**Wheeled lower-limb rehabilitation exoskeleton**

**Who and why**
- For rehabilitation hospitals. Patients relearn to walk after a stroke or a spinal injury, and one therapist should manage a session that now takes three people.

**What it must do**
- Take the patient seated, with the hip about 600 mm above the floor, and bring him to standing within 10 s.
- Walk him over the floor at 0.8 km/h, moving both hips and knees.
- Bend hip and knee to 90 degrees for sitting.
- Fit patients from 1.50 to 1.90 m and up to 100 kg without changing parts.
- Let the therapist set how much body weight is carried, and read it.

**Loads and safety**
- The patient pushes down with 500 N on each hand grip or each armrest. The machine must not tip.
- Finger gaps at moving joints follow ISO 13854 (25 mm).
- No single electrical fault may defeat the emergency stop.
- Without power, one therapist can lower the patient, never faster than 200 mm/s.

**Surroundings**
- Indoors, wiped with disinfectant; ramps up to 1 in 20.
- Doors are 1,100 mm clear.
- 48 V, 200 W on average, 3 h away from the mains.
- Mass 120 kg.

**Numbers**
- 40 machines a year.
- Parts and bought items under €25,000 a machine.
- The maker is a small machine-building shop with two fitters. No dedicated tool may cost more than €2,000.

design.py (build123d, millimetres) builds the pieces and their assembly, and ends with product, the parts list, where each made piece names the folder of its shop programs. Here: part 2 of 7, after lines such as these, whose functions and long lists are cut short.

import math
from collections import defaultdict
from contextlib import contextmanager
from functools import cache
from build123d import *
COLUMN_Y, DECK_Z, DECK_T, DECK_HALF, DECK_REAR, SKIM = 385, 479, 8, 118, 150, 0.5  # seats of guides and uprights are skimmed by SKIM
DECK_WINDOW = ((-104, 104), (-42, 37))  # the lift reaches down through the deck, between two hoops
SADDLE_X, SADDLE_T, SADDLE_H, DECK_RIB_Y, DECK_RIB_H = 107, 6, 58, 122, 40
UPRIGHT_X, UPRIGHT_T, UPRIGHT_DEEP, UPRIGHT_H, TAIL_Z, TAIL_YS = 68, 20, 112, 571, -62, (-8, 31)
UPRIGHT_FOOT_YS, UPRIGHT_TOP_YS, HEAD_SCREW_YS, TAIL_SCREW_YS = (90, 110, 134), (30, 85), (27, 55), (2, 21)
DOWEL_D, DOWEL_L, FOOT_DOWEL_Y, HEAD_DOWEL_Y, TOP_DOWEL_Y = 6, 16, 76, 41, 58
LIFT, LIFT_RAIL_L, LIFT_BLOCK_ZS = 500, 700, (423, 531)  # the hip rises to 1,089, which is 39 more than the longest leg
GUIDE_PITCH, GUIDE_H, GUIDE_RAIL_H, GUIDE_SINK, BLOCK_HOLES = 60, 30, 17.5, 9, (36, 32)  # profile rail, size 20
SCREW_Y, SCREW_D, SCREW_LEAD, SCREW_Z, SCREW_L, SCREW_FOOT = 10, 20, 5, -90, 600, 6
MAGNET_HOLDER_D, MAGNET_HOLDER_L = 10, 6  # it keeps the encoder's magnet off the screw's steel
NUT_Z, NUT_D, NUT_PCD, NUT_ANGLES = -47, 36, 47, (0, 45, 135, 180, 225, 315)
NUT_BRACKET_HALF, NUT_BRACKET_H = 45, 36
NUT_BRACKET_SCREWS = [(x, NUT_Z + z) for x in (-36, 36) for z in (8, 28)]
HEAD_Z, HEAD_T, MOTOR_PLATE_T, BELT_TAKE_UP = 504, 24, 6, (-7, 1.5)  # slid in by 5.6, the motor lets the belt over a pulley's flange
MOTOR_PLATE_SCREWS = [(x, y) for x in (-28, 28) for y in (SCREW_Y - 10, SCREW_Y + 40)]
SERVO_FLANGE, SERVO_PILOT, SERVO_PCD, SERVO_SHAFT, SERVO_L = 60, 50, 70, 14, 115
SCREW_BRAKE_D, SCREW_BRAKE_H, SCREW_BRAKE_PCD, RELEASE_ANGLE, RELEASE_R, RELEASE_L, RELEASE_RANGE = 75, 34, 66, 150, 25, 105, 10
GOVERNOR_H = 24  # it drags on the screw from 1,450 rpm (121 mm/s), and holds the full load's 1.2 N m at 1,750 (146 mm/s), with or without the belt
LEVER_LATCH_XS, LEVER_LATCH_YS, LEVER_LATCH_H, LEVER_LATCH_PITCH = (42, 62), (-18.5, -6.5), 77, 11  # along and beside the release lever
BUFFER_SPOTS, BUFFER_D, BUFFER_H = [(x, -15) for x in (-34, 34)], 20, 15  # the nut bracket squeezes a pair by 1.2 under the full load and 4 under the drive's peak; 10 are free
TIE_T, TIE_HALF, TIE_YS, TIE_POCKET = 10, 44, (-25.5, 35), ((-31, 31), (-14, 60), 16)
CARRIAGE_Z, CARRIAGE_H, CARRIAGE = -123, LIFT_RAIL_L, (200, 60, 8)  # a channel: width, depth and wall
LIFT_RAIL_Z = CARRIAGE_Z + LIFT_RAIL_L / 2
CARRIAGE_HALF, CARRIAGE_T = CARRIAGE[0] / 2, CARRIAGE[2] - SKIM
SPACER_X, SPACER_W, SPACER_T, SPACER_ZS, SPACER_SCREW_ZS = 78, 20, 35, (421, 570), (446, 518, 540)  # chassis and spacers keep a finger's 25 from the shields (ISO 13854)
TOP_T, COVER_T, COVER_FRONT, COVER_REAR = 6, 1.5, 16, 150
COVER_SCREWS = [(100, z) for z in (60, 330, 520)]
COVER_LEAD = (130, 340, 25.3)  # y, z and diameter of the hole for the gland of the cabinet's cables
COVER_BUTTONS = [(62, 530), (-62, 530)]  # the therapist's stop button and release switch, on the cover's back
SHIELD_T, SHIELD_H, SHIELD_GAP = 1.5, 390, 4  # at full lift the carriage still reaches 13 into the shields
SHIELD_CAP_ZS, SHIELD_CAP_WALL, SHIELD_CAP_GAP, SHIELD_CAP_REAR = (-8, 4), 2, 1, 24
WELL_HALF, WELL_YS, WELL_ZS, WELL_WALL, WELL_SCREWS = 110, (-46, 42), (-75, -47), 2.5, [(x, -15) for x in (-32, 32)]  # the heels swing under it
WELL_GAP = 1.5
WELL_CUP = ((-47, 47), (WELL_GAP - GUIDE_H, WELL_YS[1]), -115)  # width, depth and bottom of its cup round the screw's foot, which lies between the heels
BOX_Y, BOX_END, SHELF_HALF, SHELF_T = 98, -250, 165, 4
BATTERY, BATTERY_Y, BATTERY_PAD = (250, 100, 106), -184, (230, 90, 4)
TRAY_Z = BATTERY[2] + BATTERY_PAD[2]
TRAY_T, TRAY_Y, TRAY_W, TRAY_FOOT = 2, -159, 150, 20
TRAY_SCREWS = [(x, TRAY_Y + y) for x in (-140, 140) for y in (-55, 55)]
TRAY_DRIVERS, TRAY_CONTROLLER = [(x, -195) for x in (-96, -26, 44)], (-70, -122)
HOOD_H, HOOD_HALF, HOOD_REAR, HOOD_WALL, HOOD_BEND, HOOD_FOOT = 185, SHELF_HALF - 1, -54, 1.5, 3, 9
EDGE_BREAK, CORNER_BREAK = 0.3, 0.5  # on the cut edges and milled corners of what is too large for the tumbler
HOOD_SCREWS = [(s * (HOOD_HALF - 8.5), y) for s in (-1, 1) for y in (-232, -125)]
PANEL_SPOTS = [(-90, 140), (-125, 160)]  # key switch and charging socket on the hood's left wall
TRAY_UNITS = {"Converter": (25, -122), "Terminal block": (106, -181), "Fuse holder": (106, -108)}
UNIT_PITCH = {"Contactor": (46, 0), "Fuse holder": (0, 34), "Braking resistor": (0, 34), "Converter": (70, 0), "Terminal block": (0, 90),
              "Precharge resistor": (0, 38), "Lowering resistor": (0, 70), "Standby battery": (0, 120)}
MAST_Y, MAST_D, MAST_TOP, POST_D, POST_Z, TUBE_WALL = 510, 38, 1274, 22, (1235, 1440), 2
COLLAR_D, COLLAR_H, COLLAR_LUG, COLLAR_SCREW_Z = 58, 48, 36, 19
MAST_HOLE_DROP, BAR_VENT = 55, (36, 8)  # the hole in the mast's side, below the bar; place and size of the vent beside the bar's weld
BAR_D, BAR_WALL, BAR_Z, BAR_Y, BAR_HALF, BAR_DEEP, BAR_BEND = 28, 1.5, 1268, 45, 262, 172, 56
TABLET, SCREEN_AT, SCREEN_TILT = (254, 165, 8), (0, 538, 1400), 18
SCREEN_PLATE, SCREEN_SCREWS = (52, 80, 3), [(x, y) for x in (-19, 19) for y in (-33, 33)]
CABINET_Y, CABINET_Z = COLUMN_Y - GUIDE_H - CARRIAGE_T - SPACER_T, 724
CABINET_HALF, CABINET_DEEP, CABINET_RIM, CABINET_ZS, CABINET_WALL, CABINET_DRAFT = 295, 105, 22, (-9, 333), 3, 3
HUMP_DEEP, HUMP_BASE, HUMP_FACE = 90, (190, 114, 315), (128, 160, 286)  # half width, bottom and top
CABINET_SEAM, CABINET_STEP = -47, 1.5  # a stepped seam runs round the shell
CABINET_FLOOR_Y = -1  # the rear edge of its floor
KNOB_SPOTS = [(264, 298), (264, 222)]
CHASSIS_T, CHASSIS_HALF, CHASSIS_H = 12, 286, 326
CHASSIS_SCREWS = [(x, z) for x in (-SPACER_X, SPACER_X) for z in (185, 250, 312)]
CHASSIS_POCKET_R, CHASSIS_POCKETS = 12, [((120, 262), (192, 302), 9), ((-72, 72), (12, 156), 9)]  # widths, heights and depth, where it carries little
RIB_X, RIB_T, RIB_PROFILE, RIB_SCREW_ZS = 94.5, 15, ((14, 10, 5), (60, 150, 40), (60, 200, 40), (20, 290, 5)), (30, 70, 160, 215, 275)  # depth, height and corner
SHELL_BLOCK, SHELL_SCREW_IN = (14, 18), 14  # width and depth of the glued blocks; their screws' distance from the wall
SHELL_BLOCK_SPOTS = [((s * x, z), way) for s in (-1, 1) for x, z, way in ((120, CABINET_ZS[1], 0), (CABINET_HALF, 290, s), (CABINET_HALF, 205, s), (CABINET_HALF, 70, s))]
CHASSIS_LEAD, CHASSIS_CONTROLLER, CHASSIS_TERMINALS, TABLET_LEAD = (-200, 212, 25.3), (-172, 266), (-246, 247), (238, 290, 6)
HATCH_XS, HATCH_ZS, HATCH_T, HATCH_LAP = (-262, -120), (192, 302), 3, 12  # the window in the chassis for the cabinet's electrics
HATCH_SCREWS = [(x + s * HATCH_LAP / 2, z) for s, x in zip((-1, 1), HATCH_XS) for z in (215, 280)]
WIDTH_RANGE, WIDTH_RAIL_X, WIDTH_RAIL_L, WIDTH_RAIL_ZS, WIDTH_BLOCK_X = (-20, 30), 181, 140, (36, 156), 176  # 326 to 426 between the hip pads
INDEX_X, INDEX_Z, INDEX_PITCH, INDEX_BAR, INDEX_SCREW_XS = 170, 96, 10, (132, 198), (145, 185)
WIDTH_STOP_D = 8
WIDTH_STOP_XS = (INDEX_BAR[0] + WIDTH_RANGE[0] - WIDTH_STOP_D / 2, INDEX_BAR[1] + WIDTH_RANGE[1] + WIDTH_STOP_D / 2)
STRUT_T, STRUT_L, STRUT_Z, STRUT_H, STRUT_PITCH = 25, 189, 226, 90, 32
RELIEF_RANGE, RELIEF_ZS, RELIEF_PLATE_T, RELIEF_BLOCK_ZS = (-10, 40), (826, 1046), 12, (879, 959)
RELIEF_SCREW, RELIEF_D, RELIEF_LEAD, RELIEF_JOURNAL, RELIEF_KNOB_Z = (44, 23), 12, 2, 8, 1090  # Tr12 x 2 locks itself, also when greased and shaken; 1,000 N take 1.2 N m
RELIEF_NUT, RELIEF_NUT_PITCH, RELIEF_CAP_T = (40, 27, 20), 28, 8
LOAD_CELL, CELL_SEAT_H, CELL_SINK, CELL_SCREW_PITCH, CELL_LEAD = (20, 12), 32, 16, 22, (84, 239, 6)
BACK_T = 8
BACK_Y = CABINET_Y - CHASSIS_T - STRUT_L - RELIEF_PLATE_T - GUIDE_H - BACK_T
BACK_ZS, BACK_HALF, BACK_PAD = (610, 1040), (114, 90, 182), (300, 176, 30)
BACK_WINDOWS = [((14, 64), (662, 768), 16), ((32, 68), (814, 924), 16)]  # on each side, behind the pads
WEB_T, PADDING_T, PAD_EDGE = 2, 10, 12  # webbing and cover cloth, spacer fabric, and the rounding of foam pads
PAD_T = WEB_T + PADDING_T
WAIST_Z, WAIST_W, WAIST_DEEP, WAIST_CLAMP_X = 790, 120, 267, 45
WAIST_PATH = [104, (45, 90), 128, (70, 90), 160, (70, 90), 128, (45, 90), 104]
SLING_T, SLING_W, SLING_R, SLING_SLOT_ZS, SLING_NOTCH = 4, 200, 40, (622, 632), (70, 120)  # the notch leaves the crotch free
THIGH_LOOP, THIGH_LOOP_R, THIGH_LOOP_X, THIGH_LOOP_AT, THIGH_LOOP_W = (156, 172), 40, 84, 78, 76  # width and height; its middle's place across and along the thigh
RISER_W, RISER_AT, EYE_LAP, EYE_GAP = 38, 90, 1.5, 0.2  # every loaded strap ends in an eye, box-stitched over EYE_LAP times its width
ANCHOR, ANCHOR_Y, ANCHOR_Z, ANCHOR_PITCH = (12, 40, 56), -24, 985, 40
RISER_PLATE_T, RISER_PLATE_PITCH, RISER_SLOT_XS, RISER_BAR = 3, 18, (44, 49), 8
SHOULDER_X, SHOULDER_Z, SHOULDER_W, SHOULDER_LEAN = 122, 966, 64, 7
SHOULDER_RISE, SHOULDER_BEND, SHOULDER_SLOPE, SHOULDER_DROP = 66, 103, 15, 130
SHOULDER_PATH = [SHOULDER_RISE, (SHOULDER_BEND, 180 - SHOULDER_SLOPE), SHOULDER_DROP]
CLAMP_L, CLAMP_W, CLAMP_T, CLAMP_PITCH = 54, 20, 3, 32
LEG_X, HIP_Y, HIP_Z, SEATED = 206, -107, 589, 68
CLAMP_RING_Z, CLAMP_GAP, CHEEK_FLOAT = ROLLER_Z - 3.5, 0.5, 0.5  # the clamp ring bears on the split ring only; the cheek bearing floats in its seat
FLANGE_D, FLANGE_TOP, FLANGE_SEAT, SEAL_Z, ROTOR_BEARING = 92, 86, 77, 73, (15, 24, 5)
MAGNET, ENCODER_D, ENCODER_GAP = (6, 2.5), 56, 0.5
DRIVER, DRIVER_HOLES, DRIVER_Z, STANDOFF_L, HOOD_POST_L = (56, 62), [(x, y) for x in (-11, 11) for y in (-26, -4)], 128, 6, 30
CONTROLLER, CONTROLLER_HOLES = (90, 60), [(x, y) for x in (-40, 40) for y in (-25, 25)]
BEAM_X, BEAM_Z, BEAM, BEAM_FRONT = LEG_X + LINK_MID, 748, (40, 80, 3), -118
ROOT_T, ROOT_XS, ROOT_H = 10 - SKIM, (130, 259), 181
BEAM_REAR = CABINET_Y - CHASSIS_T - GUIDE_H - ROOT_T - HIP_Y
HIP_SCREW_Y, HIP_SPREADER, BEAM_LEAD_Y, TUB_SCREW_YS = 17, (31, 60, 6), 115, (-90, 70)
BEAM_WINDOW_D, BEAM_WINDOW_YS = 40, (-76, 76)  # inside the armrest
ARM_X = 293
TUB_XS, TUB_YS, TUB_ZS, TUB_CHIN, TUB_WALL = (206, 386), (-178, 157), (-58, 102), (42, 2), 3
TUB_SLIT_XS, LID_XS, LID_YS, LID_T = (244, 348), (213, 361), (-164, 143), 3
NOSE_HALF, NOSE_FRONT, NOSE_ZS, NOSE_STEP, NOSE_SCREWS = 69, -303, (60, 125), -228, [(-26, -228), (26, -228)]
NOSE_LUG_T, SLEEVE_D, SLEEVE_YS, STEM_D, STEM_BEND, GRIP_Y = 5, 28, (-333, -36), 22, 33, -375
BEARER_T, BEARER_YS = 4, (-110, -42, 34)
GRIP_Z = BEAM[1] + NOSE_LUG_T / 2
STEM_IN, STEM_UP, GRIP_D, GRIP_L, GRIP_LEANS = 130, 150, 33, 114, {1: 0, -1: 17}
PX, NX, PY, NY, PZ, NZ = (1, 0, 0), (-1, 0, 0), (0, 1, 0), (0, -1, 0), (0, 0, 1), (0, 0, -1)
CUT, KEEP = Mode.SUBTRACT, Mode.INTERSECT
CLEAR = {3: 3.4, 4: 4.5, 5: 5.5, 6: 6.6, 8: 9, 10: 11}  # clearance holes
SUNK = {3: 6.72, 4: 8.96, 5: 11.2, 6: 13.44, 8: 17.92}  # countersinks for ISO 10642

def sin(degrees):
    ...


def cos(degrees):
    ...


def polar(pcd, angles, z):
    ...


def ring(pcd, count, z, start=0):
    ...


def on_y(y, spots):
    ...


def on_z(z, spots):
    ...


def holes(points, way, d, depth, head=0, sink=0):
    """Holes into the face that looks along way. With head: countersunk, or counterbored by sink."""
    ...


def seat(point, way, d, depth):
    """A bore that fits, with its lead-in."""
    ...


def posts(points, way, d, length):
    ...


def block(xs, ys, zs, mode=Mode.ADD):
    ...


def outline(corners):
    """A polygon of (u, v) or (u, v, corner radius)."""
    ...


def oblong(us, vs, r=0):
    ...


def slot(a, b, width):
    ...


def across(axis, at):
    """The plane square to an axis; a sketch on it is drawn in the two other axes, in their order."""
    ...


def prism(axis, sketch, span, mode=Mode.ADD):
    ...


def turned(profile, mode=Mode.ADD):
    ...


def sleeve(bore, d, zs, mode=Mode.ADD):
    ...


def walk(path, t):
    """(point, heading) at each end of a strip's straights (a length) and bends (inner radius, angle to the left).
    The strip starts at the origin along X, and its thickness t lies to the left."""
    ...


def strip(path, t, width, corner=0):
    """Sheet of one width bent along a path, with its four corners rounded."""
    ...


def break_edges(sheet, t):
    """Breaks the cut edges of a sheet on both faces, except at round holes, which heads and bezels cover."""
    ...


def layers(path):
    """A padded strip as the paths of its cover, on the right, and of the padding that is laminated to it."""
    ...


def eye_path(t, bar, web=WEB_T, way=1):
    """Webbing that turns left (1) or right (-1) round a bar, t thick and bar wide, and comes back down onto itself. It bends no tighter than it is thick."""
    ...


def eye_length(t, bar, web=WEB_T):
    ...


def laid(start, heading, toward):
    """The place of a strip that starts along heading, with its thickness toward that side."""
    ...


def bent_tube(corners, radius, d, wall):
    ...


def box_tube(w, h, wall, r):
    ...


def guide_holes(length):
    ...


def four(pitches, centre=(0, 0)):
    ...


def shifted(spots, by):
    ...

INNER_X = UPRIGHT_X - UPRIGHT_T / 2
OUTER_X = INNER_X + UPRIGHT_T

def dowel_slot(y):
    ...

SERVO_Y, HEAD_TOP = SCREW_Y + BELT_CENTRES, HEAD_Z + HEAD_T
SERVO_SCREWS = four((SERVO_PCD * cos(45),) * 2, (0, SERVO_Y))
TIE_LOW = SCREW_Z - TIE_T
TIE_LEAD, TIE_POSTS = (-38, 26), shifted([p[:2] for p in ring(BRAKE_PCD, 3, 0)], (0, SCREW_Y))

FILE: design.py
@cache
def make_foot_tie():  # under the uprights' tails: it carries the buffers and, sunk between them, the screw's floating bearing and its encoder
    arms = (TAIL_Z - TIE_T, TAIL_Z)
    with BuildPart() as tie:
        prism("z", oblong((-TIE_HALF, TIE_HALF), TIE_YS, 5), (TIE_LOW, TAIL_Z))
        left = [(TIE_HALF, TIE_YS[0] + 5), (TIE_HALF, TAIL_YS[0], 6.5), (OUTER_X, TAIL_YS[0], 3), (OUTER_X, TIE_YS[1], 3)]
        prism("z", outline(left + [(-x, *rest) for x, *rest in left[::-1]]), arms)
        prism("z", oblong(*TIE_POCKET), (SCREW_Z, TAIL_Z), CUT)
        holes([(0, SCREW_Y, SCREW_Z)], PZ, 20, TIE_T)
        seat((0, SCREW_Y, SCREW_Z), PZ, ROTOR_BEARING[1] + 0.03, ROTOR_BEARING[2] + CHEEK_FLOAT)
        holes([(s * UPRIGHT_X, y, arms[0]) for s in (-1, 1) for y in TAIL_SCREW_YS], NZ, CLEAR[8], TIE_T, SUNK[8])
        holes([(*TIE_LEAD, TAIL_Z)], PZ, CLEAR[6], TAIL_Z - TIE_LOW)
        holes(on_z(TAIL_Z, BUFFER_SPOTS), PZ, 6, 11)
        holes(on_z(TIE_LOW, WELL_SCREWS), NZ, 4, 11)
        holes(on_z(TIE_LOW, TIE_POSTS), NZ, 3, TIE_T)
    return tie.part


MAGNET_HOLDER = [(0, -MAGNET_HOLDER_L), (MAGNET_HOLDER_D, -MAGNET_HOLDER_L, 0.3), (MAGNET_HOLDER_D, 0, 0.3), (MAGNET[0], 0), (MAGNET[0], 1.4, 0.3), (0, 1.4)]


@cache
def make_magnet_holder():  # origin: the screw's lower end, in whose recess its spigot centres it
    with BuildPart() as holder:
        turned(MAGNET_HOLDER)
        holes([(0, 0, -MAGNET_HOLDER_L)], NZ, MAGNET[0] + 0.1, MAGNET[1] - 1)
    return holder.part


def carriage_section(gap):
    """The carriage's channel with its two rails, and a gap all round."""
    (_, deep, wall), front = CARRIAGE, -GUIDE_H - CARRIAGE_T
    left = [(CARRIAGE_HALF + gap, front - gap), (CARRIAGE_HALF + gap, front + deep + gap), (CARRIAGE_HALF - wall - gap, front + deep + gap),
            (CARRIAGE_HALF - wall - gap, GUIDE_RAIL_H - GUIDE_H + gap), (INNER_X - gap, GUIDE_RAIL_H - GUIDE_H + gap), (INNER_X - gap, gap - GUIDE_H)]
    return outline(left + [(-x, y) for x, y in left[::-1]])


@cache
def make_lift_well():  # it closes the lift under the hoops; the carriage's end passes its floor only while the patient sits
    (front, rear), (low, high), w, (xs, ys, bottom) = WELL_YS, WELL_ZS, WELL_WALL, WELL_CUP
    boss = TIE_LOW - bottom
    with BuildPart() as well:
        prism("z", oblong((-WELL_HALF, WELL_HALF), WELL_YS, 8), WELL_ZS)
        fillet(well.faces().sort_by(Axis.Z)[0].edges(), 2)
        prism("z", oblong(xs, ys, 6), (bottom, high))
        fillet(well.faces().sort_by(Axis.Z)[0].edges(), 3)
        prism("z", oblong((w - WELL_HALF, WELL_HALF - w), (front + w, rear - w), 8 - w), (low + w, high), CUT)
        prism("z", oblong((xs[0] + w, xs[1] - w), (ys[0] + w, ys[1] - w), 6 - w), (bottom + w, high), CUT)
        prism("z", carriage_section(WELL_GAP), (bottom, high), CUT)
        for s in (-1, 1):  # the saddles
            block((s * (SADDLE_X - SADDLE_T), s * WELL_HALF), WELL_YS, (-DECK_T - SADDLE_H - 1, high), CUT)
        posts(on_z(bottom, WELL_SCREWS), PZ, 14, boss)
        holes(on_z(bottom, WELL_SCREWS), NZ, CLEAR[4], boss, 9, boss - 3)
    return well.part


@cache
def make_motor_plate():  # it also holds the fixed bearings down
    with BuildPart() as plate:
        prism("z", oblong((-42, 42), (-16, SERVO_Y + 38), 8), (0, MOTOR_PLATE_T))
        holes([(0, SCREW_Y, 0)], NZ, 28, MOTOR_PLATE_T)
        slots = [((0, SERVO_Y), SERVO_PILOT + 0.6, 3.2), ((0, SERVO_Y), 38, MOTOR_PLATE_T)] + [(spot, 6, MOTOR_PLATE_T) for spot in SERVO_SCREWS]
        for (x, y), width, deep in slots:  # the motor slides to tension the belt
            prism("z", slot((x, y + BELT_TAKE_UP[0]), (x, y + BELT_TAKE_UP[1]), width), (0, deep), CUT)
        holes(on_z(0, MOTOR_PLATE_SCREWS), NZ, CLEAR[5], MOTOR_PLATE_T)
    return plate.part


CARRIAGE_SEAT, CARRIAGE_SINK = ((CARRIAGE[2] + 1 - CARRIAGE_HALF, CARRIAGE_HALF - CARRIAGE[2] - 1), (CARRIAGE_Z - 14, CARRIAGE_Z + CARRIAGE_H + 14), 11), 3.5
SPACER_TAPS = shifted(CHASSIS_SCREWS, (0, CABINET_Z - DECK_Z))
SPACER_SCREWS = [(x, z) for x in (-SPACER_X, SPACER_X) for z in SPACER_SCREW_ZS]


@cache
def make_carriage(brushed=True):  # origin: the seat of its rails, at the deck's height. It closes the column's front
    (_, deep, wall), zs = CARRIAGE, (CARRIAGE_Z, CARRIAGE_Z + CARRIAGE_H)
    with BuildPart() as carriage:
        block((-CARRIAGE_HALF, CARRIAGE_HALF), (-CARRIAGE_T, deep - CARRIAGE_T), zs)
        block((wall - CARRIAGE_HALF, CARRIAGE_HALF - wall), (SKIM, deep), zs, CUT)
        prism("y", oblong(*CARRIAGE_SEAT), (0, SKIM), CUT)
        if brushed:
            chamfer(carriage.faces().filter_by(Plane.XY).edges(), EDGE_BREAK)
        holes([(s * UPRIGHT_X, 0, LIFT_RAIL_Z + z) for s in (-1, 1) for z in guide_holes(LIFT_RAIL_L)], PY, 5, wall)
        holes(on_y(-CARRIAGE_T, NUT_BRACKET_SCREWS), NY, CLEAR[6], wall, 12, CARRIAGE_SINK)
        holes(on_y(0, SPACER_SCREWS), PY, CLEAR[8], wall, SUNK[8])
    return carriage.part


@cache
def make_chassis_spacer():  # the shields pass between chassis and carriage
    with BuildPart() as spacer:
        prism("y", oblong((-SPACER_W / 2, SPACER_W / 2), SPACER_ZS, 4), (-SPACER_T, 0))
        holes([(0, 0, z) for z in SPACER_SCREW_ZS], PY, 8, 22)
        holes([(0, -SPACER_T, z) for x, z in SPACER_TAPS if x > 0], NY, 8, 22)
    return spacer.part


@cache
def make_nut_bracket():  # origin: on the screw, at the nut's flange
    front, rear = -SCREW_Y - GUIDE_H, 22
    with BuildPart() as bracket:
        prism("z", outline([(-NUT_BRACKET_HALF, front), (NUT_BRACKET_HALF, front), (NUT_BRACKET_HALF, rear, 8), (-NUT_BRACKET_HALF, rear, 8)]), (0, NUT_BRACKET_H))
        seat((0, 0, 0), NZ, NUT_D + 0.05, NUT_BRACKET_H)
        holes(polar(NUT_PCD, NUT_ANGLES, 0), NZ, 6, 14)
        holes(on_y(front, shifted(NUT_BRACKET_SCREWS, (0, -NUT_Z))), NY, 6, 16)
    return bracket.part


COVER_BEND, CABLE_WAY = 3, ((-56, 56), (-8, 30), 4)  # from the battery box into the column
COVER_DEEP = COVER_REAR - COVER_FRONT
COVER_PATH = [COVER_DEEP - COVER_BEND, (COVER_BEND, 90), 2 * (OUTER_X - COVER_BEND), (COVER_BEND, 90), COVER_DEEP - COVER_BEND]
COVER_H = UPRIGHT_H + TOP_T - 2
COVER_LAID = laid((OUTER_X + COVER_T, COVER_FRONT, 1 + COVER_H / 2), PY, NX)


@cache
def make_column_cover(brushed=True):
    width = 2 * (OUTER_X + COVER_T)
    with BuildPart() as cover:
        strip(COVER_PATH, COVER_T, COVER_H, 3)
        holes([(y - COVER_FRONT, 0, z - 1 - COVER_H / 2) for y, z in COVER_SCREWS], NY, CLEAR[4], width)
        holes([(COVER_LEAD[0] - COVER_FRONT, width, COVER_LEAD[1] - 1 - COVER_H / 2)], PY, COVER_LEAD[2], 3)
        for k in range(6):  # vents behind the lift motor
            prism("x", slot((45, 120 + 14 * k), (width - 45, 120 + 14 * k), 5), (COVER_DEEP - 3, COVER_DEEP + 5), CUT)
        holes([(COVER_DEEP + COVER_T, width / 2 - x, z - 1 - COVER_H / 2) for x, z in COVER_BUTTONS], PX, 16.3, 4)
        prism("x", Pos(width / 2, -1 - COVER_H / 2) * oblong(*CABLE_WAY), (COVER_DEEP - 3, COVER_DEEP + 5), CUT)
        if brushed:
            break_edges(cover, COVER_T)
    return cover.part


TRAY_BEND = 2
TRAY_HALF = BATTERY[0] / 2 + 0.4
TRAY_PATH = [TRAY_FOOT, (TRAY_BEND, 90), TRAY_Z - 2 * TRAY_BEND - TRAY_T, (TRAY_BEND, -90), 2 * (TRAY_HALF - TRAY_BEND), (TRAY_BEND, -90),
             TRAY_Z - 2 * TRAY_BEND - TRAY_T, (TRAY_BEND, 90), TRAY_FOOT]
TRAY_START, TRAY_TOP = -TRAY_HALF - TRAY_BEND - TRAY_T - TRAY_FOOT, TRAY_Z + TRAY_T
TRAY_STANDOFFS = [p for c in TRAY_DRIVERS for p in shifted(DRIVER_HOLES, c)] + shifted(CONTROLLER_HOLES, TRAY_CONTROLLER)
TRAY_UNIT_SCREWS = [p for name, c in TRAY_UNITS.items() for p in four(UNIT_PITCH[name], c)]


@cache
def make_battery_tray():  # it straps the battery down and carries the boards
    local = lambda spots, h: [(x - TRAY_START, h, TRAY_Y - y) for x, y in spots]
    with BuildPart() as tray:
        strip(TRAY_PATH, TRAY_T, TRAY_W, 4)
        holes(local(TRAY_SCREWS, TRAY_T), PY, CLEAR[5], TRAY_T)
        holes(local(TRAY_STANDOFFS + TRAY_UNIT_SCREWS, TRAY_TOP), PY, 4.2, TRAY_T)
    return tray.part


HOOD_DEEP, HOOD_Y = HOOD_REAR - BOX_END, (HOOD_REAR + BOX_END) / 2
HOOD_PATH = [HOOD_H - HOOD_WALL - HOOD_BEND, (HOOD_BEND, 90), HOOD_DEEP - HOOD_WALL - HOOD_BEND]
HOOD_SIDE_PATH = [HOOD_FOOT, (HOOD_WALL, 90), HOOD_H - 3 * HOOD_WALL]
HOOD_SIDE_X = HOOD_HALF - HOOD_FOOT - 2 * HOOD_WALL


@cache
def make_base_hood(brushed=True):  # its outer wall and top; it lifts off at any height of the lift
    with BuildPart() as hood:
        strip(HOOD_PATH, HOOD_WALL, 2 * HOOD_HALF)
        if brushed:
            break_edges(hood, HOOD_WALL)
    return hood.part


@cache
def make_hood_rear():  # the wall against the column
    with BuildPart() as wall:
        block((-HOOD_HALF, HOOD_HALF), (-HOOD_WALL, 0), (0, HOOD_H - HOOD_WALL))
        prism("y", oblong(*CABLE_WAY), (-HOOD_WALL, 0), CUT)
    return wall.part


@cache
def make_hood_side(side):  # the right one has vents, the left one the key switch and the charging socket
    wall = HOOD_HALF - HOOD_SIDE_X
    with BuildPart() as panel:
        strip(HOOD_SIDE_PATH, HOOD_WALL, HOOD_DEEP - 2 * HOOD_WALL, HOOD_BEND)
        holes([(x - HOOD_SIDE_X, 0, side * (y - HOOD_Y)) for x, y in HOOD_SCREWS if x > 0], NY, 2.8, HOOD_WALL)
        if side < 0:
            for k in range(-3, 4):
                prism("x", slot((118, 14 * k), (148, 14 * k), 4), (wall - HOOD_WALL, wall), CUT)
        else:
            holes([(wall, z, y - HOOD_Y) for y, z in PANEL_SPOTS], PX, 16.3, HOOD_WALL)
    return panel.part


SHIELD_X, SHIELD_Y, SHIELD_BEND = CARRIAGE_HALF + SHIELD_GAP + SHIELD_T, DECK_WINDOW[1][0] - SHIELD_T, 3
SHIELD_SLANT = (SHIELD_X - SHIELD_T - OUTER_X - COVER_T - (2 * SHIELD_BEND + SHIELD_T) * (1 - cos(45))) / sin(45)
SHIELD_PATH = [SHIELD_X - SHIELD_T - SHIELD_BEND - 0.3, (SHIELD_BEND, 90), 65, (SHIELD_BEND, 45), SHIELD_SLANT, (SHIELD_BEND, -45), 54]


@cache
def make_lift_shield(brushed=True):  # the two close the column under the carriage
    with BuildPart() as shield:
        strip(SHIELD_PATH, SHIELD_T, SHIELD_H, 2)
        holes([(SHIELD_X, y - SHIELD_Y, z - SHIELD_H / 2) for y, z in COVER_SCREWS[:2]], PX, CLEAR[4], SHIELD_X)
        if brushed:
            break_edges(shield, SHIELD_T)
    return shield.part


@cache
def make_shield_cap():  # it rounds the shields' top edge, and closes their gap to the carriage
    (low, high), play = SHIELD_CAP_ZS, 0.2

    def around(out, r):
        return outline([(SHIELD_X + out, SHIELD_CAP_REAR), (-SHIELD_X - out, SHIELD_CAP_REAR), (-SHIELD_X - out, SHIELD_Y - out, r), (SHIELD_X + out, SHIELD_Y - out, r)])

    half, front = CARRIAGE_HALF + SHIELD_CAP_GAP, -GUIDE_H - CARRIAGE_T - SHIELD_CAP_GAP
    with BuildPart() as cap:
        prism("z", around(play + SHIELD_CAP_WALL, SHIELD_BEND + SHIELD_T + SHIELD_CAP_WALL), SHIELD_CAP_ZS)
        fillet(cap.faces().sort_by(Axis.Z)[-1].edges().filter_by_position(Axis.Y, 2 * SHIELD_Y, SHIELD_CAP_REAR - 1), 3)
        prism("z", around(play, SHIELD_BEND + SHIELD_T), (low, 0), CUT)
        block((-half, half), (front, SHIELD_CAP_REAR), (low, high), CUT)
    return cap.part


# ---- Mast
SCREW_BRAKE_SCREWS, BRAKE_LEAD = shifted([p[:2] for p in ring(SCREW_BRAKE_PCD, 3, 0, 90)], (0, SCREW_Y)), (-49, 24, 6)
LEVER_LATCH_MID = (sum(LEVER_LATCH_XS) / 2, sum(LEVER_LATCH_YS) / 2)
LEVER_LATCH_SCREWS = four((LEVER_LATCH_PITCH, 0), LEVER_LATCH_MID)
LEVER_LATCH_PIN = (LEVER_LATCH_MID[0], LEVER_LATCH_YS[0], GOVERNOR_H + SCREW_BRAKE_H + 7.2)


@cache
def make_top_plate():
    half, front, notch = CARRIAGE_HALF - CARRIAGE[2] - 2, 2 - GUIDE_H, GUIDE_RAIL_H - GUIDE_H + 2
    left = [(INNER_X - 2, front, 3), (INNER_X - 2, notch, 2), (half, notch, 3), (half, COVER_FRONT - 1, 3), (OUTER_X - 0.5, COVER_FRONT - 1), (OUTER_X - 0.5, COVER_REAR - 0.5, 4)]
    with BuildPart() as plate:
        prism("z", outline(left + [(-x, *rest) for x, *rest in left[::-1]]), (0, TOP_T))
        holes([(s * UPRIGHT_X, y, 0) for s in (-1, 1) for y in UPRIGHT_TOP_YS], NZ, CLEAR[6], TOP_T)
        holes([(UPRIGHT_X, TOP_DOWEL_Y, 0)], NZ, DOWEL_D + 0.02, TOP_T)
        prism("z", dowel_slot(TOP_DOWEL_Y), (0, TOP_T), CUT)
        holes([(0, MAST_Y - COLUMN_Y, 0), (0, SCREW_Y, 0)], NZ, 20, TOP_T)
        holes(on_z(0, SCREW_BRAKE_SCREWS), NZ, 4, TOP_T)
        holes([(*BRAKE_LEAD[:2], 0)], NZ, BRAKE_LEAD[2], TOP_T)
        holes([Vector(p).rotate(Axis.Z, RELEASE_ANGLE) + (0, SCREW_Y) for p in LEVER_LATCH_SCREWS], NZ, CLEAR[4], TOP_T)
    return plate.part


@cache
def make_lever_latch():  # origin: the screw's axis, on the top plate. Its plunger stands over the release lever until it is pulled
    with BuildPart() as latch:
        block(LEVER_LATCH_XS, LEVER_LATCH_YS, (0, LEVER_LATCH_H))
        fillet(latch.faces().sort_by(Axis.Z)[-1].edges().filter_by(Axis.Y), 6)
        holes([LEVER_LATCH_PIN], NY, 12, LEVER_LATCH_YS[1] - LEVER_LATCH_YS[0])  # M12 x 1.5
        holes(on_z(0, LEVER_LATCH_SCREWS), NZ, 4, 13)
    return latch.part


MAST_Z = DECK_Z + UPRIGHT_H + TOP_T
COLLAR_KEY_Z, COLLAR_SET_Z = -9, 15  # two set screws pass through the mast, which keys the collar against steering; they and a third grip the post


@cache
def make_mast():
    with BuildPart() as mast:
        sleeve(MAST_D - 2 * TUBE_WALL, MAST_D, (0, MAST_TOP - MAST_Z))
        holes([(MAST_D / 2, 0, BAR_Z + COLLAR_KEY_Z - MAST_Z)], PX, 8.1, MAST_D)
        holes([(MAST_D / 2, 0, BAR_Z - MAST_HOLE_DROP - MAST_Z)], PX, 8.1, MAST_D / 2)
    return mast.part


@cache
def make_screen_post():
    with BuildPart() as post:
        sleeve(POST_D - 2 * TUBE_WALL, POST_D, (0, POST_Z[1] - POST_Z[0]))
    return post.part


@cache
def make_screen_gusset():  # origin: the middle of the screen plate's front face
    edge = MAST_Y + POST_D / 2 - SCREEN_AT[1]
    with BuildPart() as gusset:
        prism("x", outline([(edge, 26 * cos(SCREEN_TILT)), (edge, -26 * cos(SCREEN_TILT)), *[(-v * sin(SCREEN_TILT), v * cos(SCREEN_TILT)) for v in (-26, 26)]]), (-2.5, 2.5))
    return gusset.part


@cache
def make_screen_plate():
    w, h, t = SCREEN_PLATE
    with BuildPart() as plate:
        prism("z", oblong((-w / 2, w / 2), (-h / 2, h / 2), 4), (0, t))
        holes(on_z(0, SCREEN_SCREWS), NZ, CLEAR[3], t)
    return plate.part


HOLDER_T, TABLET_LOW = 7, -78


@cache
def make_tablet_holder():
    half, top = TABLET[0] / 2 + 0.3, HOLDER_T + TABLET[2] + 0.4
    with BuildPart() as holder:
        prism("z", outline([(-half - 3, TABLET_LOW - 4, 5), (half + 3, TABLET_LOW - 4, 5), (half + 3, 2, 3), (48, 2, 5), (48, 54, 9), (-48, 54, 9), (-48, 2, 5), (-half - 3, 2, 3)]), (0, HOLDER_T))
        prism("z", oblong((-half - 3, half + 3), (TABLET_LOW - 4, -2), 5), (HOLDER_T, top + 2))
        block((-half, half), (TABLET_LOW, 0), (HOLDER_T, top), CUT)
        block((5 - half, half - 5), (TABLET_LOW + 5, 0), (top, top + 2), CUT)
        for y in (-24, -68):  # two fine grooves across the back
            block((-half - 3, half + 3), (y - 0.6, y + 0.6), (0, 0.8), CUT)
        block((-8, 8), (TABLET_LOW - 4, TABLET_LOW), (HOLDER_T, top + 2), CUT)  # for the charging plug
        holes(on_z(0, SCREEN_SCREWS), NZ, 2.3, HOLDER_T)
    return holder.part


@cache
def make_mast_collar():
    half = COLLAR_H / 2
    with BuildPart() as collar:
        with BuildSketch(Plane.XY.offset(-half)) as plan:
            Circle(COLLAR_D / 2)
            with Locations((0, (BAR_Y - 0.5) / 2)):
                Rectangle(COLLAR_LUG, BAR_Y - 0.5)
            fillet(plan.vertices().filter_by_position(Axis.Y, 10, 30), 9)
        extrude(amount=COLLAR_H)
        seat((0, 0, half), PZ, POST_D + 0.1, COLLAR_H)
        seat((0, 0, -half), NZ, MAST_D + 0.1, MAST_TOP - BAR_Z + half)
        holes([(COLLAR_D, BAR_Y, 0)], PX, BAR_D, 2 * COLLAR_D)
        holes([(0, BAR_Y - 0.5, z) for z in (-COLLAR_SCREW_Z, COLLAR_SCREW_Z)], PY, 5, 14)
        holes([(COLLAR_D / 2, 0, COLLAR_SET_Z)], PX, 6, COLLAR_D / 2)
        for s in (-1, 1):
            holes([(s * COLLAR_D / 2, 0, COLLAR_KEY_Z)], (s, 0, 0), 8, COLLAR_D / 2)
    return collar.part

@cache
def make_bar_cap():
    with BuildPart() as cap:
        prism("x", outline([(0.5, -COLLAR_H / 2), (19, -COLLAR_H / 2, 4), (19, COLLAR_H / 2, 4), (0.5, COLLAR_H / 2)]), (-COLLAR_LUG / 2, COLLAR_LUG / 2))
        holes([(COLLAR_LUG, 0, 0)], PX, BAR_D, 2 * COLLAR_LUG)
        holes([(0, 19, z) for z in (-COLLAR_SCREW_Z, COLLAR_SCREW_Z)], PY, CLEAR[5], 19)
    return cap.part


BAR_CORNERS = [(0, 0, 0), (BAR_HALF, 0, 0), (BAR_HALF, BAR_DEEP, 0), (0, BAR_DEEP, 0)]  # the two halves meet under the clamp and the foam


@cache
def make_push_bar():
    with BuildPart() as bar:
        bent_tube(BAR_CORNERS, BAR_BEND, BAR_D, BAR_WALL)
        holes([(BAR_VENT[0], -BAR_D / 2, 0)], NY, BAR_VENT[1], BAR_D / 2)
    return bar.part


# ---- Cabinet
STRUT_SCREW_ZS = [STRUT_Z + k * STRUT_PITCH for k in (-1, 0, 1)]
ROOT_BLOCK_SCREWS = [p for z in WIDTH_RAIL_ZS for p in four(BLOCK_HOLES, (WIDTH_BLOCK_X, z))]
ROOT_Y = -CHASSIS_T - GUIDE_H
BEAM_MID = BEAM_Z + BEAM[1] / 2 - CABINET_Z
SHELL_SCREWS = [(x - way * SHELL_SCREW_IN, z - (not way) * SHELL_SCREW_IN) for (x, z), way in SHELL_BLOCK_SPOTS]


def drafted(y):
    """How far the shell's walls stand out from their nominal size."""
    return (y + CABINET_DEEP / 2) * math.tan(math.radians(CABINET_DRAFT))


@cache
def make_chassis():
    both = lambda spots: [(s * x, z) for s in (-1, 1) for x, z in spots]
    with BuildPart() as chassis:
        prism("y", oblong((-CHASSIS_HALF, CHASSIS_HALF), (0, CHASSIS_H), 16), (-CHASSIS_T, 0))
        holes(on_y(0, CHASSIS_SCREWS + [(0, z) for z in STRUT_SCREW_ZS]), PY, CLEAR[8], CHASSIS_T)
        holes(on_y(0, both([(WIDTH_RAIL_X + x, z) for x in guide_holes(WIDTH_RAIL_L) for z in WIDTH_RAIL_ZS])), PY, 5, CHASSIS_T)
        holes(on_y(0, both([(INDEX_X, INDEX_Z)])), PY, 12, CHASSIS_T)  # M12 x 1.5
        holes(on_y(0, both([(x, INDEX_Z) for x in WIDTH_STOP_XS])), PY, WIDTH_STOP_D - 0.01, CHASSIS_T)
        holes(on_y(0, SHELL_SCREWS), PY, 4.2, CHASSIS_T)
        holes(on_y(0, both([(RIB_X, z) for z in RIB_SCREW_ZS])), PY, CLEAR[8], CHASSIS_T, SUNK[8])
        prism("y", outline([(HATCH_XS[0], HATCH_ZS[0], 6), (HATCH_XS[1], HATCH_ZS[0], 20), (HATCH_XS[1], HATCH_ZS[1], 12), (HATCH_XS[0], HATCH_ZS[1], 6)]), (-CHASSIS_T, 0), CUT)
        holes(on_y(0, HATCH_SCREWS), PY, 4, CHASSIS_T)
        for xs, zs, deep in CHASSIS_POCKETS:
            prism("y", oblong(xs, zs, CHASSIS_POCKET_R), (-CHASSIS_T, deep - CHASSIS_T), CUT)
    return chassis.part


@cache
def make_chassis_rib():  # origin: the chassis's front face
    with BuildPart() as rib:
        prism("x", outline([(0, RIB_PROFILE[-1][1]), *[(-deep, z, r) for deep, z, r in RIB_PROFILE[::-1]], (0, RIB_PROFILE[0][1])]), (-RIB_T / 2, RIB_T / 2))
        holes([(0, 0, z) for z in RIB_SCREW_ZS], PY, 8, 17)
    return rib.part


@cache
def make_service_hatch():  # it comes off to the rear with the controller and the legs' fuses on it
    with BuildPart() as hatch:
        prism("y", oblong(*[(low - HATCH_LAP, high + HATCH_LAP) for low, high in (HATCH_XS, HATCH_ZS)], 8), (0, HATCH_T))
        holes(on_y(0, HATCH_SCREWS), NY, CLEAR[4], HATCH_T)
        holes(on_y(0, shifted(CONTROLLER_HOLES, CHASSIS_CONTROLLER) + four(UNIT_PITCH["Terminal block"], CHASSIS_TERMINALS)), NY, 3, HATCH_T)
        holes(on_y(0, [CHASSIS_LEAD[:2]]), NY, CHASSIS_LEAD[2], HATCH_T)
    return hatch.part


def cabinet_body(inset, rear=CABINET_RIM):
    (low, high), front = CABINET_ZS, inset - CABINET_DEEP
    section = lambda y, out: across("y", y) * oblong((-CABINET_HALF - out, CABINET_HALF + out), (low - out, high + out), 24 + out)
    slopes = [abs(base - face) / HUMP_DEEP for base, face in zip(HUMP_BASE, HUMP_FACE)]
    side, bottom, top = [inset * (math.hypot(1, slope) - slope) for slope in slopes]  # one wall thickness on every slant
    with BuildPart() as body:
        seam = CABINET_SEAM + inset / 4
        loft([section(y, drafted(y) - inset - step) for y, step in ((rear, 0), (seam + 2 * CABINET_STEP, 0), (seam, CABINET_STEP), (front, CABINET_STEP))], ruled=True)
        fillet(body.faces().sort_by(Axis.Y)[0].edges(), 14 - inset)
        loft([across("y", y) * oblong((side - x, x - side), (z0 + bottom, z1 - top), 20 - inset) for y, (x, z0, z1) in ((front, HUMP_BASE), (front - HUMP_DEEP, HUMP_FACE))], ruled=True)
        fillet(body.faces().sort_by(Axis.Y)[0].edges(), 12 - inset)
    return body.part


BEAM_SLOT_XS, BEAM_SLOT_TOP = (BEAM_X - BEAM[0] / 2 + WIDTH_RANGE[0] - 2, BEAM_X + BEAM[0] / 2 + WIDTH_RANGE[1] + 2), BEAM_MID + BEAM[1] / 2 + 8
STRUT_SLOT, TRIM_R = ((-STRUT_T / 2 - 2, STRUT_T / 2 + 2), (STRUT_Z - STRUT_H / 2 - 2, STRUT_Z + STRUT_H / 2 + 2)), (10.5, 4.5)


@cache
def make_cabinet_shell():  # its walls have draft
    low = CABINET_ZS[0]
    with BuildPart() as shell:
        add(cabinet_body(0))
        add(cabinet_body(CABINET_WALL), mode=CUT)
        for s in (-1, 1):  # the side beams slide here
            prism("y", oblong([s * x for x in BEAM_SLOT_XS], (low - 20, BEAM_SLOT_TOP), TRIM_R[0]), (-CABINET_DEEP, CABINET_RIM), CUT)
        edge = [(CABINET_FLOOR_Y - (z - low) * sin(CABINET_DRAFT) / cos(CABINET_DRAFT), z) for z in (low - 20, BEAM_MID)]
        prism("x", outline([*edge, (CABINET_RIM, BEAM_MID), (CABINET_RIM, low - 20)]), (-BEAM_X, BEAM_X), CUT)  # its floor keeps a finger's room to the shields
        prism("y", oblong(*STRUT_SLOT, TRIM_R[1]), (-CABINET_DEEP - HUMP_DEEP, -CABINET_DEEP), CUT)
        holes(on_y(-CABINET_DEEP, KNOB_SPOTS), NY, 10.3, CABINET_WALL)
        holes(on_y(-CABINET_DEEP, [TABLET_LEAD[:2]]), NY, TABLET_LEAD[2], CABINET_WALL)
        holes(on_y(-CABINET_DEEP - HUMP_DEEP, [CELL_LEAD[:2]]), NY, CELL_LEAD[2], CABINET_WALL)
    return shell.part


@cache
def make_shell_block():  # origin: on its screw, at the chassis; it is glued to the shell's wall
    width, deep = SHELL_BLOCK
    wall = lambda z: SHELL_SCREW_IN - CABINET_WALL + drafted(-CHASSIS_T - z) - 0.1
    with BuildPart() as piece:
        prism("y", outline([(-5, 0), (wall(0), 0), (wall(deep), deep), (-5, deep, 4)]), (-width / 2, width / 2))
        holes([(0, 0, 0)], NZ, 2.8, 14)
    return piece.part


@cache
def make_back_strut():
    with BuildPart() as strut:
        block((-STRUT_T / 2, STRUT_T / 2), (-STRUT_L, 0), (-STRUT_H / 2, STRUT_H / 2))
        holes([(STRUT_T / 2, k * 34 - STRUT_L / 2, 0) for k in (-1, 1)], PX, 56, STRUT_T)
        for y, way in ((0, PY), (-STRUT_L, NY)):
            holes([(0, y, z - STRUT_Z) for z in STRUT_SCREW_ZS], way, 8, 22)
    return strut.part


# ---- Weight relief
RELIEF_Y, RELIEF_RAIL_L, RELIEF_MID = BACK_T + GUIDE_H, RELIEF_ZS[1] - RELIEF_ZS[0], sum(RELIEF_ZS) / 2
RELIEF_NUT_Z = RELIEF_ZS[1] - RELIEF_RANGE[1] - RELIEF_NUT[2]  # the nut stops on the cap above it and on the cell's seat below
CELL_SEAT_Z = RELIEF_NUT_Z + RELIEF_RANGE[0]
CELL_Z = CELL_SEAT_Z - CELL_SINK
RELIEF_XS = (RELIEF_SCREW[0] - RELIEF_NUT[0] / 2, RELIEF_SCREW[0] + RELIEF_NUT[0] / 2)
RELIEF_BLOCK_SCREWS = [p for z in RELIEF_BLOCK_ZS for p in four(BLOCK_HOLES[::-1], (0, z))]
RELIEF_NUT_SCREWS = four((RELIEF_NUT_PITCH, 0), (RELIEF_SCREW[0], RELIEF_NUT_Z + RELIEF_NUT[2] / 2))
RELIEF_CAP_SCREWS = four((CELL_SCREW_PITCH, 0), (RELIEF_SCREW[0], RELIEF_Y + RELIEF_PLATE_T / 2))
CELL_SCREWS = four((CELL_SCREW_PITCH, 0), (RELIEF_SCREW[0], (CELL_Z + CELL_SEAT_Z - CELL_SEAT_H) / 2))


@cache
def make_relief_plate():
    (low, high), half, step = RELIEF_ZS, 18, CELL_SEAT_Z - CELL_SEAT_H
    with BuildPart() as plate:
        prism("y", outline([(-half, low, 4), (half, low, 4), (half, step - 60, 20), (RELIEF_XS[1], step - 6, 10), (RELIEF_XS[1], high), (-half, high, 4)]), (RELIEF_Y, RELIEF_Y + RELIEF_PLATE_T))
        holes([(0, RELIEF_Y, CABINET_Z + z) for z in STRUT_SCREW_ZS], NY, CLEAR[8], RELIEF_PLATE_T, SUNK[8])
        holes([(0, RELIEF_Y, RELIEF_MID + z) for z in guide_holes(RELIEF_RAIL_L)], NY, 5, RELIEF_PLATE_T)
        holes(on_y(RELIEF_Y, CELL_SCREWS), NY, CLEAR[6], RELIEF_PLATE_T)
        holes(on_z(high, RELIEF_CAP_SCREWS), PZ, 5, 15)
    return plate.part


@cache
def make_cell_seat():
    with BuildPart() as cup:
        prism("z", outline([(RELIEF_XS[0], BACK_T + 1.5, 4), (RELIEF_XS[1], BACK_T + 1.5, 4), (RELIEF_XS[1], RELIEF_Y), (RELIEF_XS[0], RELIEF_Y)]), (CELL_SEAT_Z - CELL_SEAT_H, CELL_SEAT_Z))
        holes([(*RELIEF_SCREW, CELL_SEAT_Z)], PZ, LOAD_CELL[0] + 0.2, CELL_SINK)
        prism("z", slot(RELIEF_SCREW, (RELIEF_XS[1], RELIEF_SCREW[1]), 7), (CELL_Z, CELL_SEAT_Z), CUT)  # for the cell's lead
        holes(on_y(RELIEF_Y, CELL_SCREWS), PY, 6, 16)
    return cup.part


@cache
def make_relief_cap():  # it guides the screw's upper end, and keeps the screw down on the cell
    top = RELIEF_ZS[1] + RELIEF_CAP_T
    with BuildPart() as cap:
        prism("z", oblong(RELIEF_XS, (BACK_T + 5, RELIEF_Y + RELIEF_PLATE_T), 4), (RELIEF_ZS[1], top))
        holes([(*RELIEF_SCREW, top)], PZ, RELIEF_JOURNAL, RELIEF_CAP_T)
        holes(on_z(top, RELIEF_CAP_SCREWS), PZ, CLEAR[5], RELIEF_CAP_T)
    return cap.part


# ---- Harness
SHOULDER_CLAMP = 28  # from the strap's end
CLAMP_SPOTS = {"Waist belt": [(s * WAIST_CLAMP_X, WAIST_Z, 0) for s in (-1, 1)],
               "Shoulder strap": [(s * (SHOULDER_X + SHOULDER_CLAMP * sin(SHOULDER_LEAN)), SHOULDER_Z + SHOULDER_CLAMP * cos(SHOULDER_LEAN), -s * SHOULDER_LEAN) for s in (1, -1)]}


SLING_DROP, SLING_END = THIGH_LOOP[1] / 2, THIGH_LOOP_AT + THIGH_LOOP_W / 2 - 4  # the seat's top below the thigh's axis, and its tips ahead of the hip
SLING_BEND_Y = BACK_Y - SLING_T - SLING_R - HIP_Y
SLING_BEND_Z = (SLING_BEND_Y * cos(SEATED) - SLING_DROP + SLING_R) / sin(SEATED)
SLING_SEAT, SLING_RISE = SLING_END + SLING_BEND_Y * sin(SEATED) + SLING_BEND_Z * cos(SEATED), SLING_SLOT_ZS[0] - HIP_Z - SLING_BEND_Z
SLING_EYE, SLING_BARE = (BACK_T, SLING_SLOT_ZS[0] - BACK_ZS[0], SLING_T), THIGH_LOOP_W - 3
SLING_PATH = (SLING_SEAT, (SLING_R, -SEATED), SLING_RISE, *eye_path(*SLING_EYE), SLING_RISE - eye_length(*SLING_EYE), (SLING_R + SLING_T + EYE_GAP, SEATED), 30)
SLING_PADDING = (SLING_SEAT - SLING_BARE, (SLING_R - PADDING_T, -SEATED), SLING_RISE - 2)
RISER_X = THIGH_LOOP_X + THIGH_LOOP[0] / 2
RISER_WAY = Vector(0, HIP_Y - RISER_AT * sin(SEATED) - BACK_Y - ANCHOR_Y, HIP_Z - RISER_AT * cos(SEATED) - ANCHOR_Z)
RISER_PATH = (RISER_WAY.length - RISER_SLOT_XS[1], *eye_path(RISER_PLATE_T, RISER_BAR), EYE_LAP * RISER_W)
ANCHOR_X = RISER_X + WEB_T - ANCHOR[0] / 2
ANCHOR_SCREWS = four((2 * ANCHOR_X, ANCHOR_PITCH), (0, ANCHOR_Z))
LOOP_FLATS, LOOP_CORNER = [size - 2 * (THIGH_LOOP_R + PAD_T) for size in THIGH_LOOP], (THIGH_LOOP_R, 90)
LOOP_COVER, LOOP_PADDING = layers([LOOP_FLATS[0] / 2 - 1, LOOP_CORNER, LOOP_FLATS[1], LOOP_CORNER, LOOP_FLATS[0], LOOP_CORNER, LOOP_FLATS[1], LOOP_CORNER, LOOP_FLATS[0] / 2 - 1])


def clamp_screws(x, z, lean):
    return [(x + k * CLAMP_PITCH / 2 * cos(lean), z + k * CLAMP_PITCH / 2 * sin(lean)) for k in (-1, 1)]


@cache
def make_back_plate():  # origin: its front face
    (low, high), (foot, narrow, wide) = BACK_ZS, BACK_HALF
    left = [(foot, low, 12), (foot, 642, 15), (narrow, 676, 30), (narrow, 860, 60), (wide, 945, 30), (wide, high, 25)]
    with BuildPart() as plate:
        prism("y", outline(left + [(-x, z, r) for x, z, r in left[::-1]]), (0, BACK_T))
        holes(on_y(0, RELIEF_BLOCK_SCREWS + RELIEF_NUT_SCREWS), NY, CLEAR[5], BACK_T, SUNK[5])
        holes(on_y(0, [p for spots in CLAMP_SPOTS.values() for c in spots for p in clamp_screws(*c)]), NY, 5, BACK_T)
        holes(on_y(BACK_T, ANCHOR_SCREWS), PY, CLEAR[6], BACK_T, SUNK[6])
        prism("y", slot(*[(s * SLING_W / 2, sum(SLING_SLOT_ZS) / 2) for s in (-1, 1)], SLING_SLOT_ZS[1] - SLING_SLOT_ZS[0]), (0, BACK_T), CUT)
        for xs, zs, r in BACK_WINDOWS:
            for s in (-1, 1):
                prism("y", oblong([s * x for x in xs], zs, r), (0, BACK_T), CUT)
    return plate.part


@cache
def make_back_pad(sizes=BACK_PAD):
    w, h, t = sizes
    with BuildPart() as pad:
        prism("z", oblong((-w / 2, w / 2), (-h / 2, h / 2), 40), (0, t))
        fillet(pad.faces().sort_by(Axis.Z)[-1].edges(), PAD_EDGE)
    return pad.part


@cache
def make_strap_clamp():
    with BuildPart() as clamp:
        prism("z", oblong((-CLAMP_L / 2, CLAMP_L / 2), (-CLAMP_W / 2, CLAMP_W / 2), 6), (0, CLAMP_T))
        holes(on_z(0, clamp_screws(0, 0, 0)), NZ, CLEAR[5], CLAMP_T)
    return clamp.part


WAIST_COVER, WAIST_LINING = layers(WAIST_PATH)
WAIST_BARE = 10  # the padding stops short of the closure
WAIST_PADDING = [WAIST_LINING[0] - WAIST_BARE, *WAIST_LINING[1:-1], WAIST_LINING[-1] - WAIST_BARE]
WAIST_HOLE_XS = [x - 1 for c in CLAMP_SPOTS["Waist belt"] for x, _ in clamp_screws(*c)]
SHOULDER_COVER, SHOULDER_PADDING = layers(SHOULDER_PATH)


@cache
def make_waist_belt():
    with BuildPart() as belt:
        strip(WAIST_COVER, WEB_T, WAIST_W, 18)
        holes([(x, WAIST_DEEP, 0) for x in WAIST_HOLE_XS], PY, 6.5, WEB_T)
    return belt.part


@cache
def make_waist_padding():
    with BuildPart() as padding:
        strip(WAIST_PADDING, PADDING_T, WAIST_W, 18)
        for x, _, _ in CLAMP_SPOTS["Waist belt"]:  # the clamps lie sunk in it, under the lumbar pad
            prism("y", Pos(x - 1 - WAIST_BARE, 0) * oblong((-CLAMP_L / 2 - 2, CLAMP_L / 2 + 2), (-CLAMP_W / 2 - 2, CLAMP_W / 2 + 2), 8), (WAIST_DEEP / 2, WAIST_DEEP), CUT)
    return padding.part


@cache
def make_sling_layer(path, t, bare=0):  # origin: between its tips
    width, deep = SLING_NOTCH
    with BuildPart() as sling:
        strip(path, t, SLING_W, 12)
        prism("y", slot((-width, 0), (deep - bare - width / 2, 0), width), (0, t), CUT)
    return sling.part


@cache
def make_loop_layer(path, t):
    with BuildPart() as loop:
        strip(path, t, THIGH_LOOP_W, 12)
    return loop.part


@cache
def make_riser_plate():  # origin: between its screws; the riser's eye lies round the bar below its slot
    (near, far), half, top = RISER_SLOT_XS, RISER_W / 2 + RISER_BAR, -RISER_PLATE_PITCH / 2 - 10
    with BuildPart() as plate:
        prism("z", outline([(top, -11, 9), (near - 26, -11, 15), (near - 6, -half, 8), (far + RISER_BAR, -half, 6), (far + RISER_BAR, half, 6), (near - 6, half, 8), (near - 26, 11, 15), (top, 11, 9)]), (0, RISER_PLATE_T))
        prism("z", slot(*[((near + far) / 2, s * RISER_W / 2) for s in (-1, 1)], far - near), (0, RISER_PLATE_T), CUT)
        holes(on_z(0, four((RISER_PLATE_PITCH, 0))), NZ, CLEAR[6], RISER_PLATE_T)
    return plate.part


@cache
def make_sling_anchor():  # origin: the back plate's front face
    t, deep, high = ANCHOR
    with BuildPart() as anchor:
        prism("x", outline([(0, -high / 2), (0, high / 2), (-deep, high / 2, 14), (-deep, -high / 2, 14)]), (-t / 2, t / 2))
        holes([(0, 0, s * ANCHOR_PITCH / 2) for s in (-1, 1)], PY, 6, 16)
        holes([RISER_WAY.normalized() * s * RISER_PLATE_PITCH / 2 + (t / 2, ANCHOR_Y, 0) for s in (-1, 1)], PX, 6, t)
    return anchor.part


@cache
def make_shoulder_layer(path, t):
    with BuildPart() as strap:
        strip(path, t, SHOULDER_W, 18)
        holes([(SHOULDER_CLAMP, 0, x) for x, _ in clamp_screws(0, 0, 0)], NY, 9, t)
    return strap.part


WEB_BEND, WEB_W = 20, 25  # the webbing runs down the strap's front, and on to the belt
SHOULDER_END = walk(SHOULDER_PATH, PAD_T)[-1][0]
WEB_DROP = (WAIST_DEEP + BACK_T + PAD_T - SHOULDER_END.Y - WEB_BEND * (1 - cos(SHOULDER_SLOPE))) / sin(SHOULDER_SLOPE)
TAB_L, TAB_GAP = 98, 24  # the buckle bridges the gap between the tab on the strap and the webbing on the belt
TAB_PATH = ((SHOULDER_BEND + PAD_T, SHOULDER_SLOPE - 180), TAB_L + 10)  # it runs over the strap's crown
EDGE_TAPE_W, EDGE_TAPE_PATH = 8, (TAB_PATH[0], SHOULDER_DROP - 18)
WEB_PATH = [SHOULDER_DROP - 10 - TAB_L - TAB_GAP + WEB_DROP, (WEB_BEND, -SHOULDER_SLOPE), 70]


@cache
def make_webbing(path, width):
    with BuildPart() as webbing:
        strip(path, WEB_T, width)
    return webbing.part


# ---- Armrests
@cache
def make_side_beam():  # origin: its underside, over the hip
    w, h, wall = BEAM
    with BuildPart() as beam:
        prism("y", Pos(0, h / 2) * box_tube(w, h, wall, wall + 1), (BEAM_FRONT, BEAM_REAR))
        holes([(0, y, 0) for y in (-HIP_SCREW_Y, HIP_SCREW_Y)], NZ, CLEAR[10], wall)
        holes([(0, y, h) for y in (-HIP_SCREW_Y, HIP_SCREW_Y)], PZ, 18, wall)  # for the key
        holes([(0, y, 0) for y in TUB_SCREW_YS], NZ, 4, wall)
        holes([(0, BEAM_LEAD_Y, 0)], NZ, 24, wall)
        holes([(w / 2, y, h / 2) for y in BEAM_WINDOW_YS], PX, BEAM_WINDOW_D, w)
    return beam.part


@cache
def make_hip_spreader():  # inside the side beam, it takes the pull of the hip bracket's screws to the side walls
    w, length, t = HIP_SPREADER
    with BuildPart() as plate:
        prism("z", oblong((-w / 2, w / 2), (-length / 2, length / 2), 4), (0, t))
        holes([(0, s * HIP_SCREW_Y, 0) for s in (-1, 1)], NZ, CLEAR[10], t)
    return plate.part


@cache
def make_beam_root():
    with BuildPart() as root:
        prism("y", outline([(ROOT_XS[0], 0, 8), (ROOT_XS[1], 0, 16), (ROOT_XS[1], 125, 12), (215, ROOT_H, 12), (ROOT_XS[0], ROOT_H, 8)]), (-ROOT_T / 2, ROOT_T / 2))
        holes(on_y(ROOT_T / 2, ROOT_BLOCK_SCREWS + [(x, INDEX_Z) for x in INDEX_SCREW_XS]), PY, CLEAR[5], ROOT_T)
        prism("y", slot((BEAM_X, BEAM_MID - 6), (BEAM_X, BEAM_MID + 14), 26), (-ROOT_T, ROOT_T), CUT)
    return root.part


@cache
def make_index_bar():  # origin: the beam root's rear face
    deep = GUIDE_H - 0.5
    with BuildPart() as bar:
        block(INDEX_BAR, (0, deep), (-10, 10))
        holes([(INDEX_X - e, deep, 0) for e in range(WIDTH_RANGE[0], WIDTH_RANGE[1] + 1, INDEX_PITCH)], PY, 6.2, 7)
        holes([(x, 0, 0) for x in INDEX_SCREW_XS], NY, 5, 14)
    return bar.part


@cache
def make_armrest_bearer():  # it reaches out from the side beam under the lid, and cradles the grip's sleeve
    (inner, outer), side, top = (LID_XS[0] + 5, LID_XS[1] - 5), BEAM_X + BEAM[0] / 2, TUB_ZS[1] - LID_T
    with BuildPart() as bearer:
        prism("y", outline([(inner, BEAM[1]), (side, BEAM[1]), (side, 42), (ARM_X - 8, 42, 20), (outer, top - 12, 4), (outer, top, 3), (inner, top, 3)]), (-BEARER_T / 2, BEARER_T / 2))
        prism("y", slot((ARM_X, GRIP_Z), (ARM_X, top + 10), SLEEVE_D + 0.2), (-BEARER_T, BEARER_T), CUT)
    return bearer.part


@cache
def make_nose_lug():  # origin: on the sleeve's axis
    screw = NOSE_SCREWS[1][0]
    with BuildPart() as lug:
        prism("z", outline([(SLEEVE_D / 2, -12), (screw + 10, -12, 6), (screw + 10, 12, 6), (SLEEVE_D / 2, 12)]), (-NOSE_LUG_T / 2, NOSE_LUG_T / 2))
        holes([(screw, 0, NOSE_LUG_T / 2)], PZ, 4, NOSE_LUG_T)
    return lug.part


SLEEVE_L, SLEEVE_BORE, SLEEVE_SLIT = SLEEVE_YS[1] - SLEEVE_YS[0], STEM_D + 0.2, (26, 3)
STEM_CORNERS = [(0, STEM_IN, 0), (0, 0, 0), (0, 0, STEM_UP)]


@cache
def make_grip_sleeve():
    with BuildPart() as tube:
        sleeve(SLEEVE_BORE, SLEEVE_D, (0, SLEEVE_L))
        prism("y", slot((0, -5), (0, SLEEVE_SLIT[0]), SLEEVE_SLIT[1]), (-SLEEVE_D, 0), CUT)  # the collar draws this slit shut
    return tube.part


@cache
def make_grip_stem():  # origin: the corner of its two legs
    with BuildPart() as stem:
        bent_tube(STEM_CORNERS, STEM_BEND, STEM_D, TUBE_WALL)
    return stem.part


def tub_body(inset, ends=0):
    (front, rear), (low, high) = (TUB_YS[0] + inset + ends, TUB_YS[1] - inset - ends), (TUB_ZS[0] + inset, TUB_ZS[1] - inset)
    with BuildPart() as body:
        prism("x", outline([(front, high), (front, TUB_CHIN[1] + inset / 3, 60 - inset), (front + TUB_CHIN[0] - inset / 2, low), (rear, low), (rear, high)]), (TUB_XS[0] + inset, TUB_XS[1] - inset))
        fillet([e for e in body.edges() if e.bounding_box().size.Z > 1], 24 - inset)
        fillet(body.faces().sort_by(Axis.Z)[0].edges(), 9 - inset)
        fillet(body.faces().sort_by(Axis.Z)[-1].edges(), 14 - inset)
    return body.part
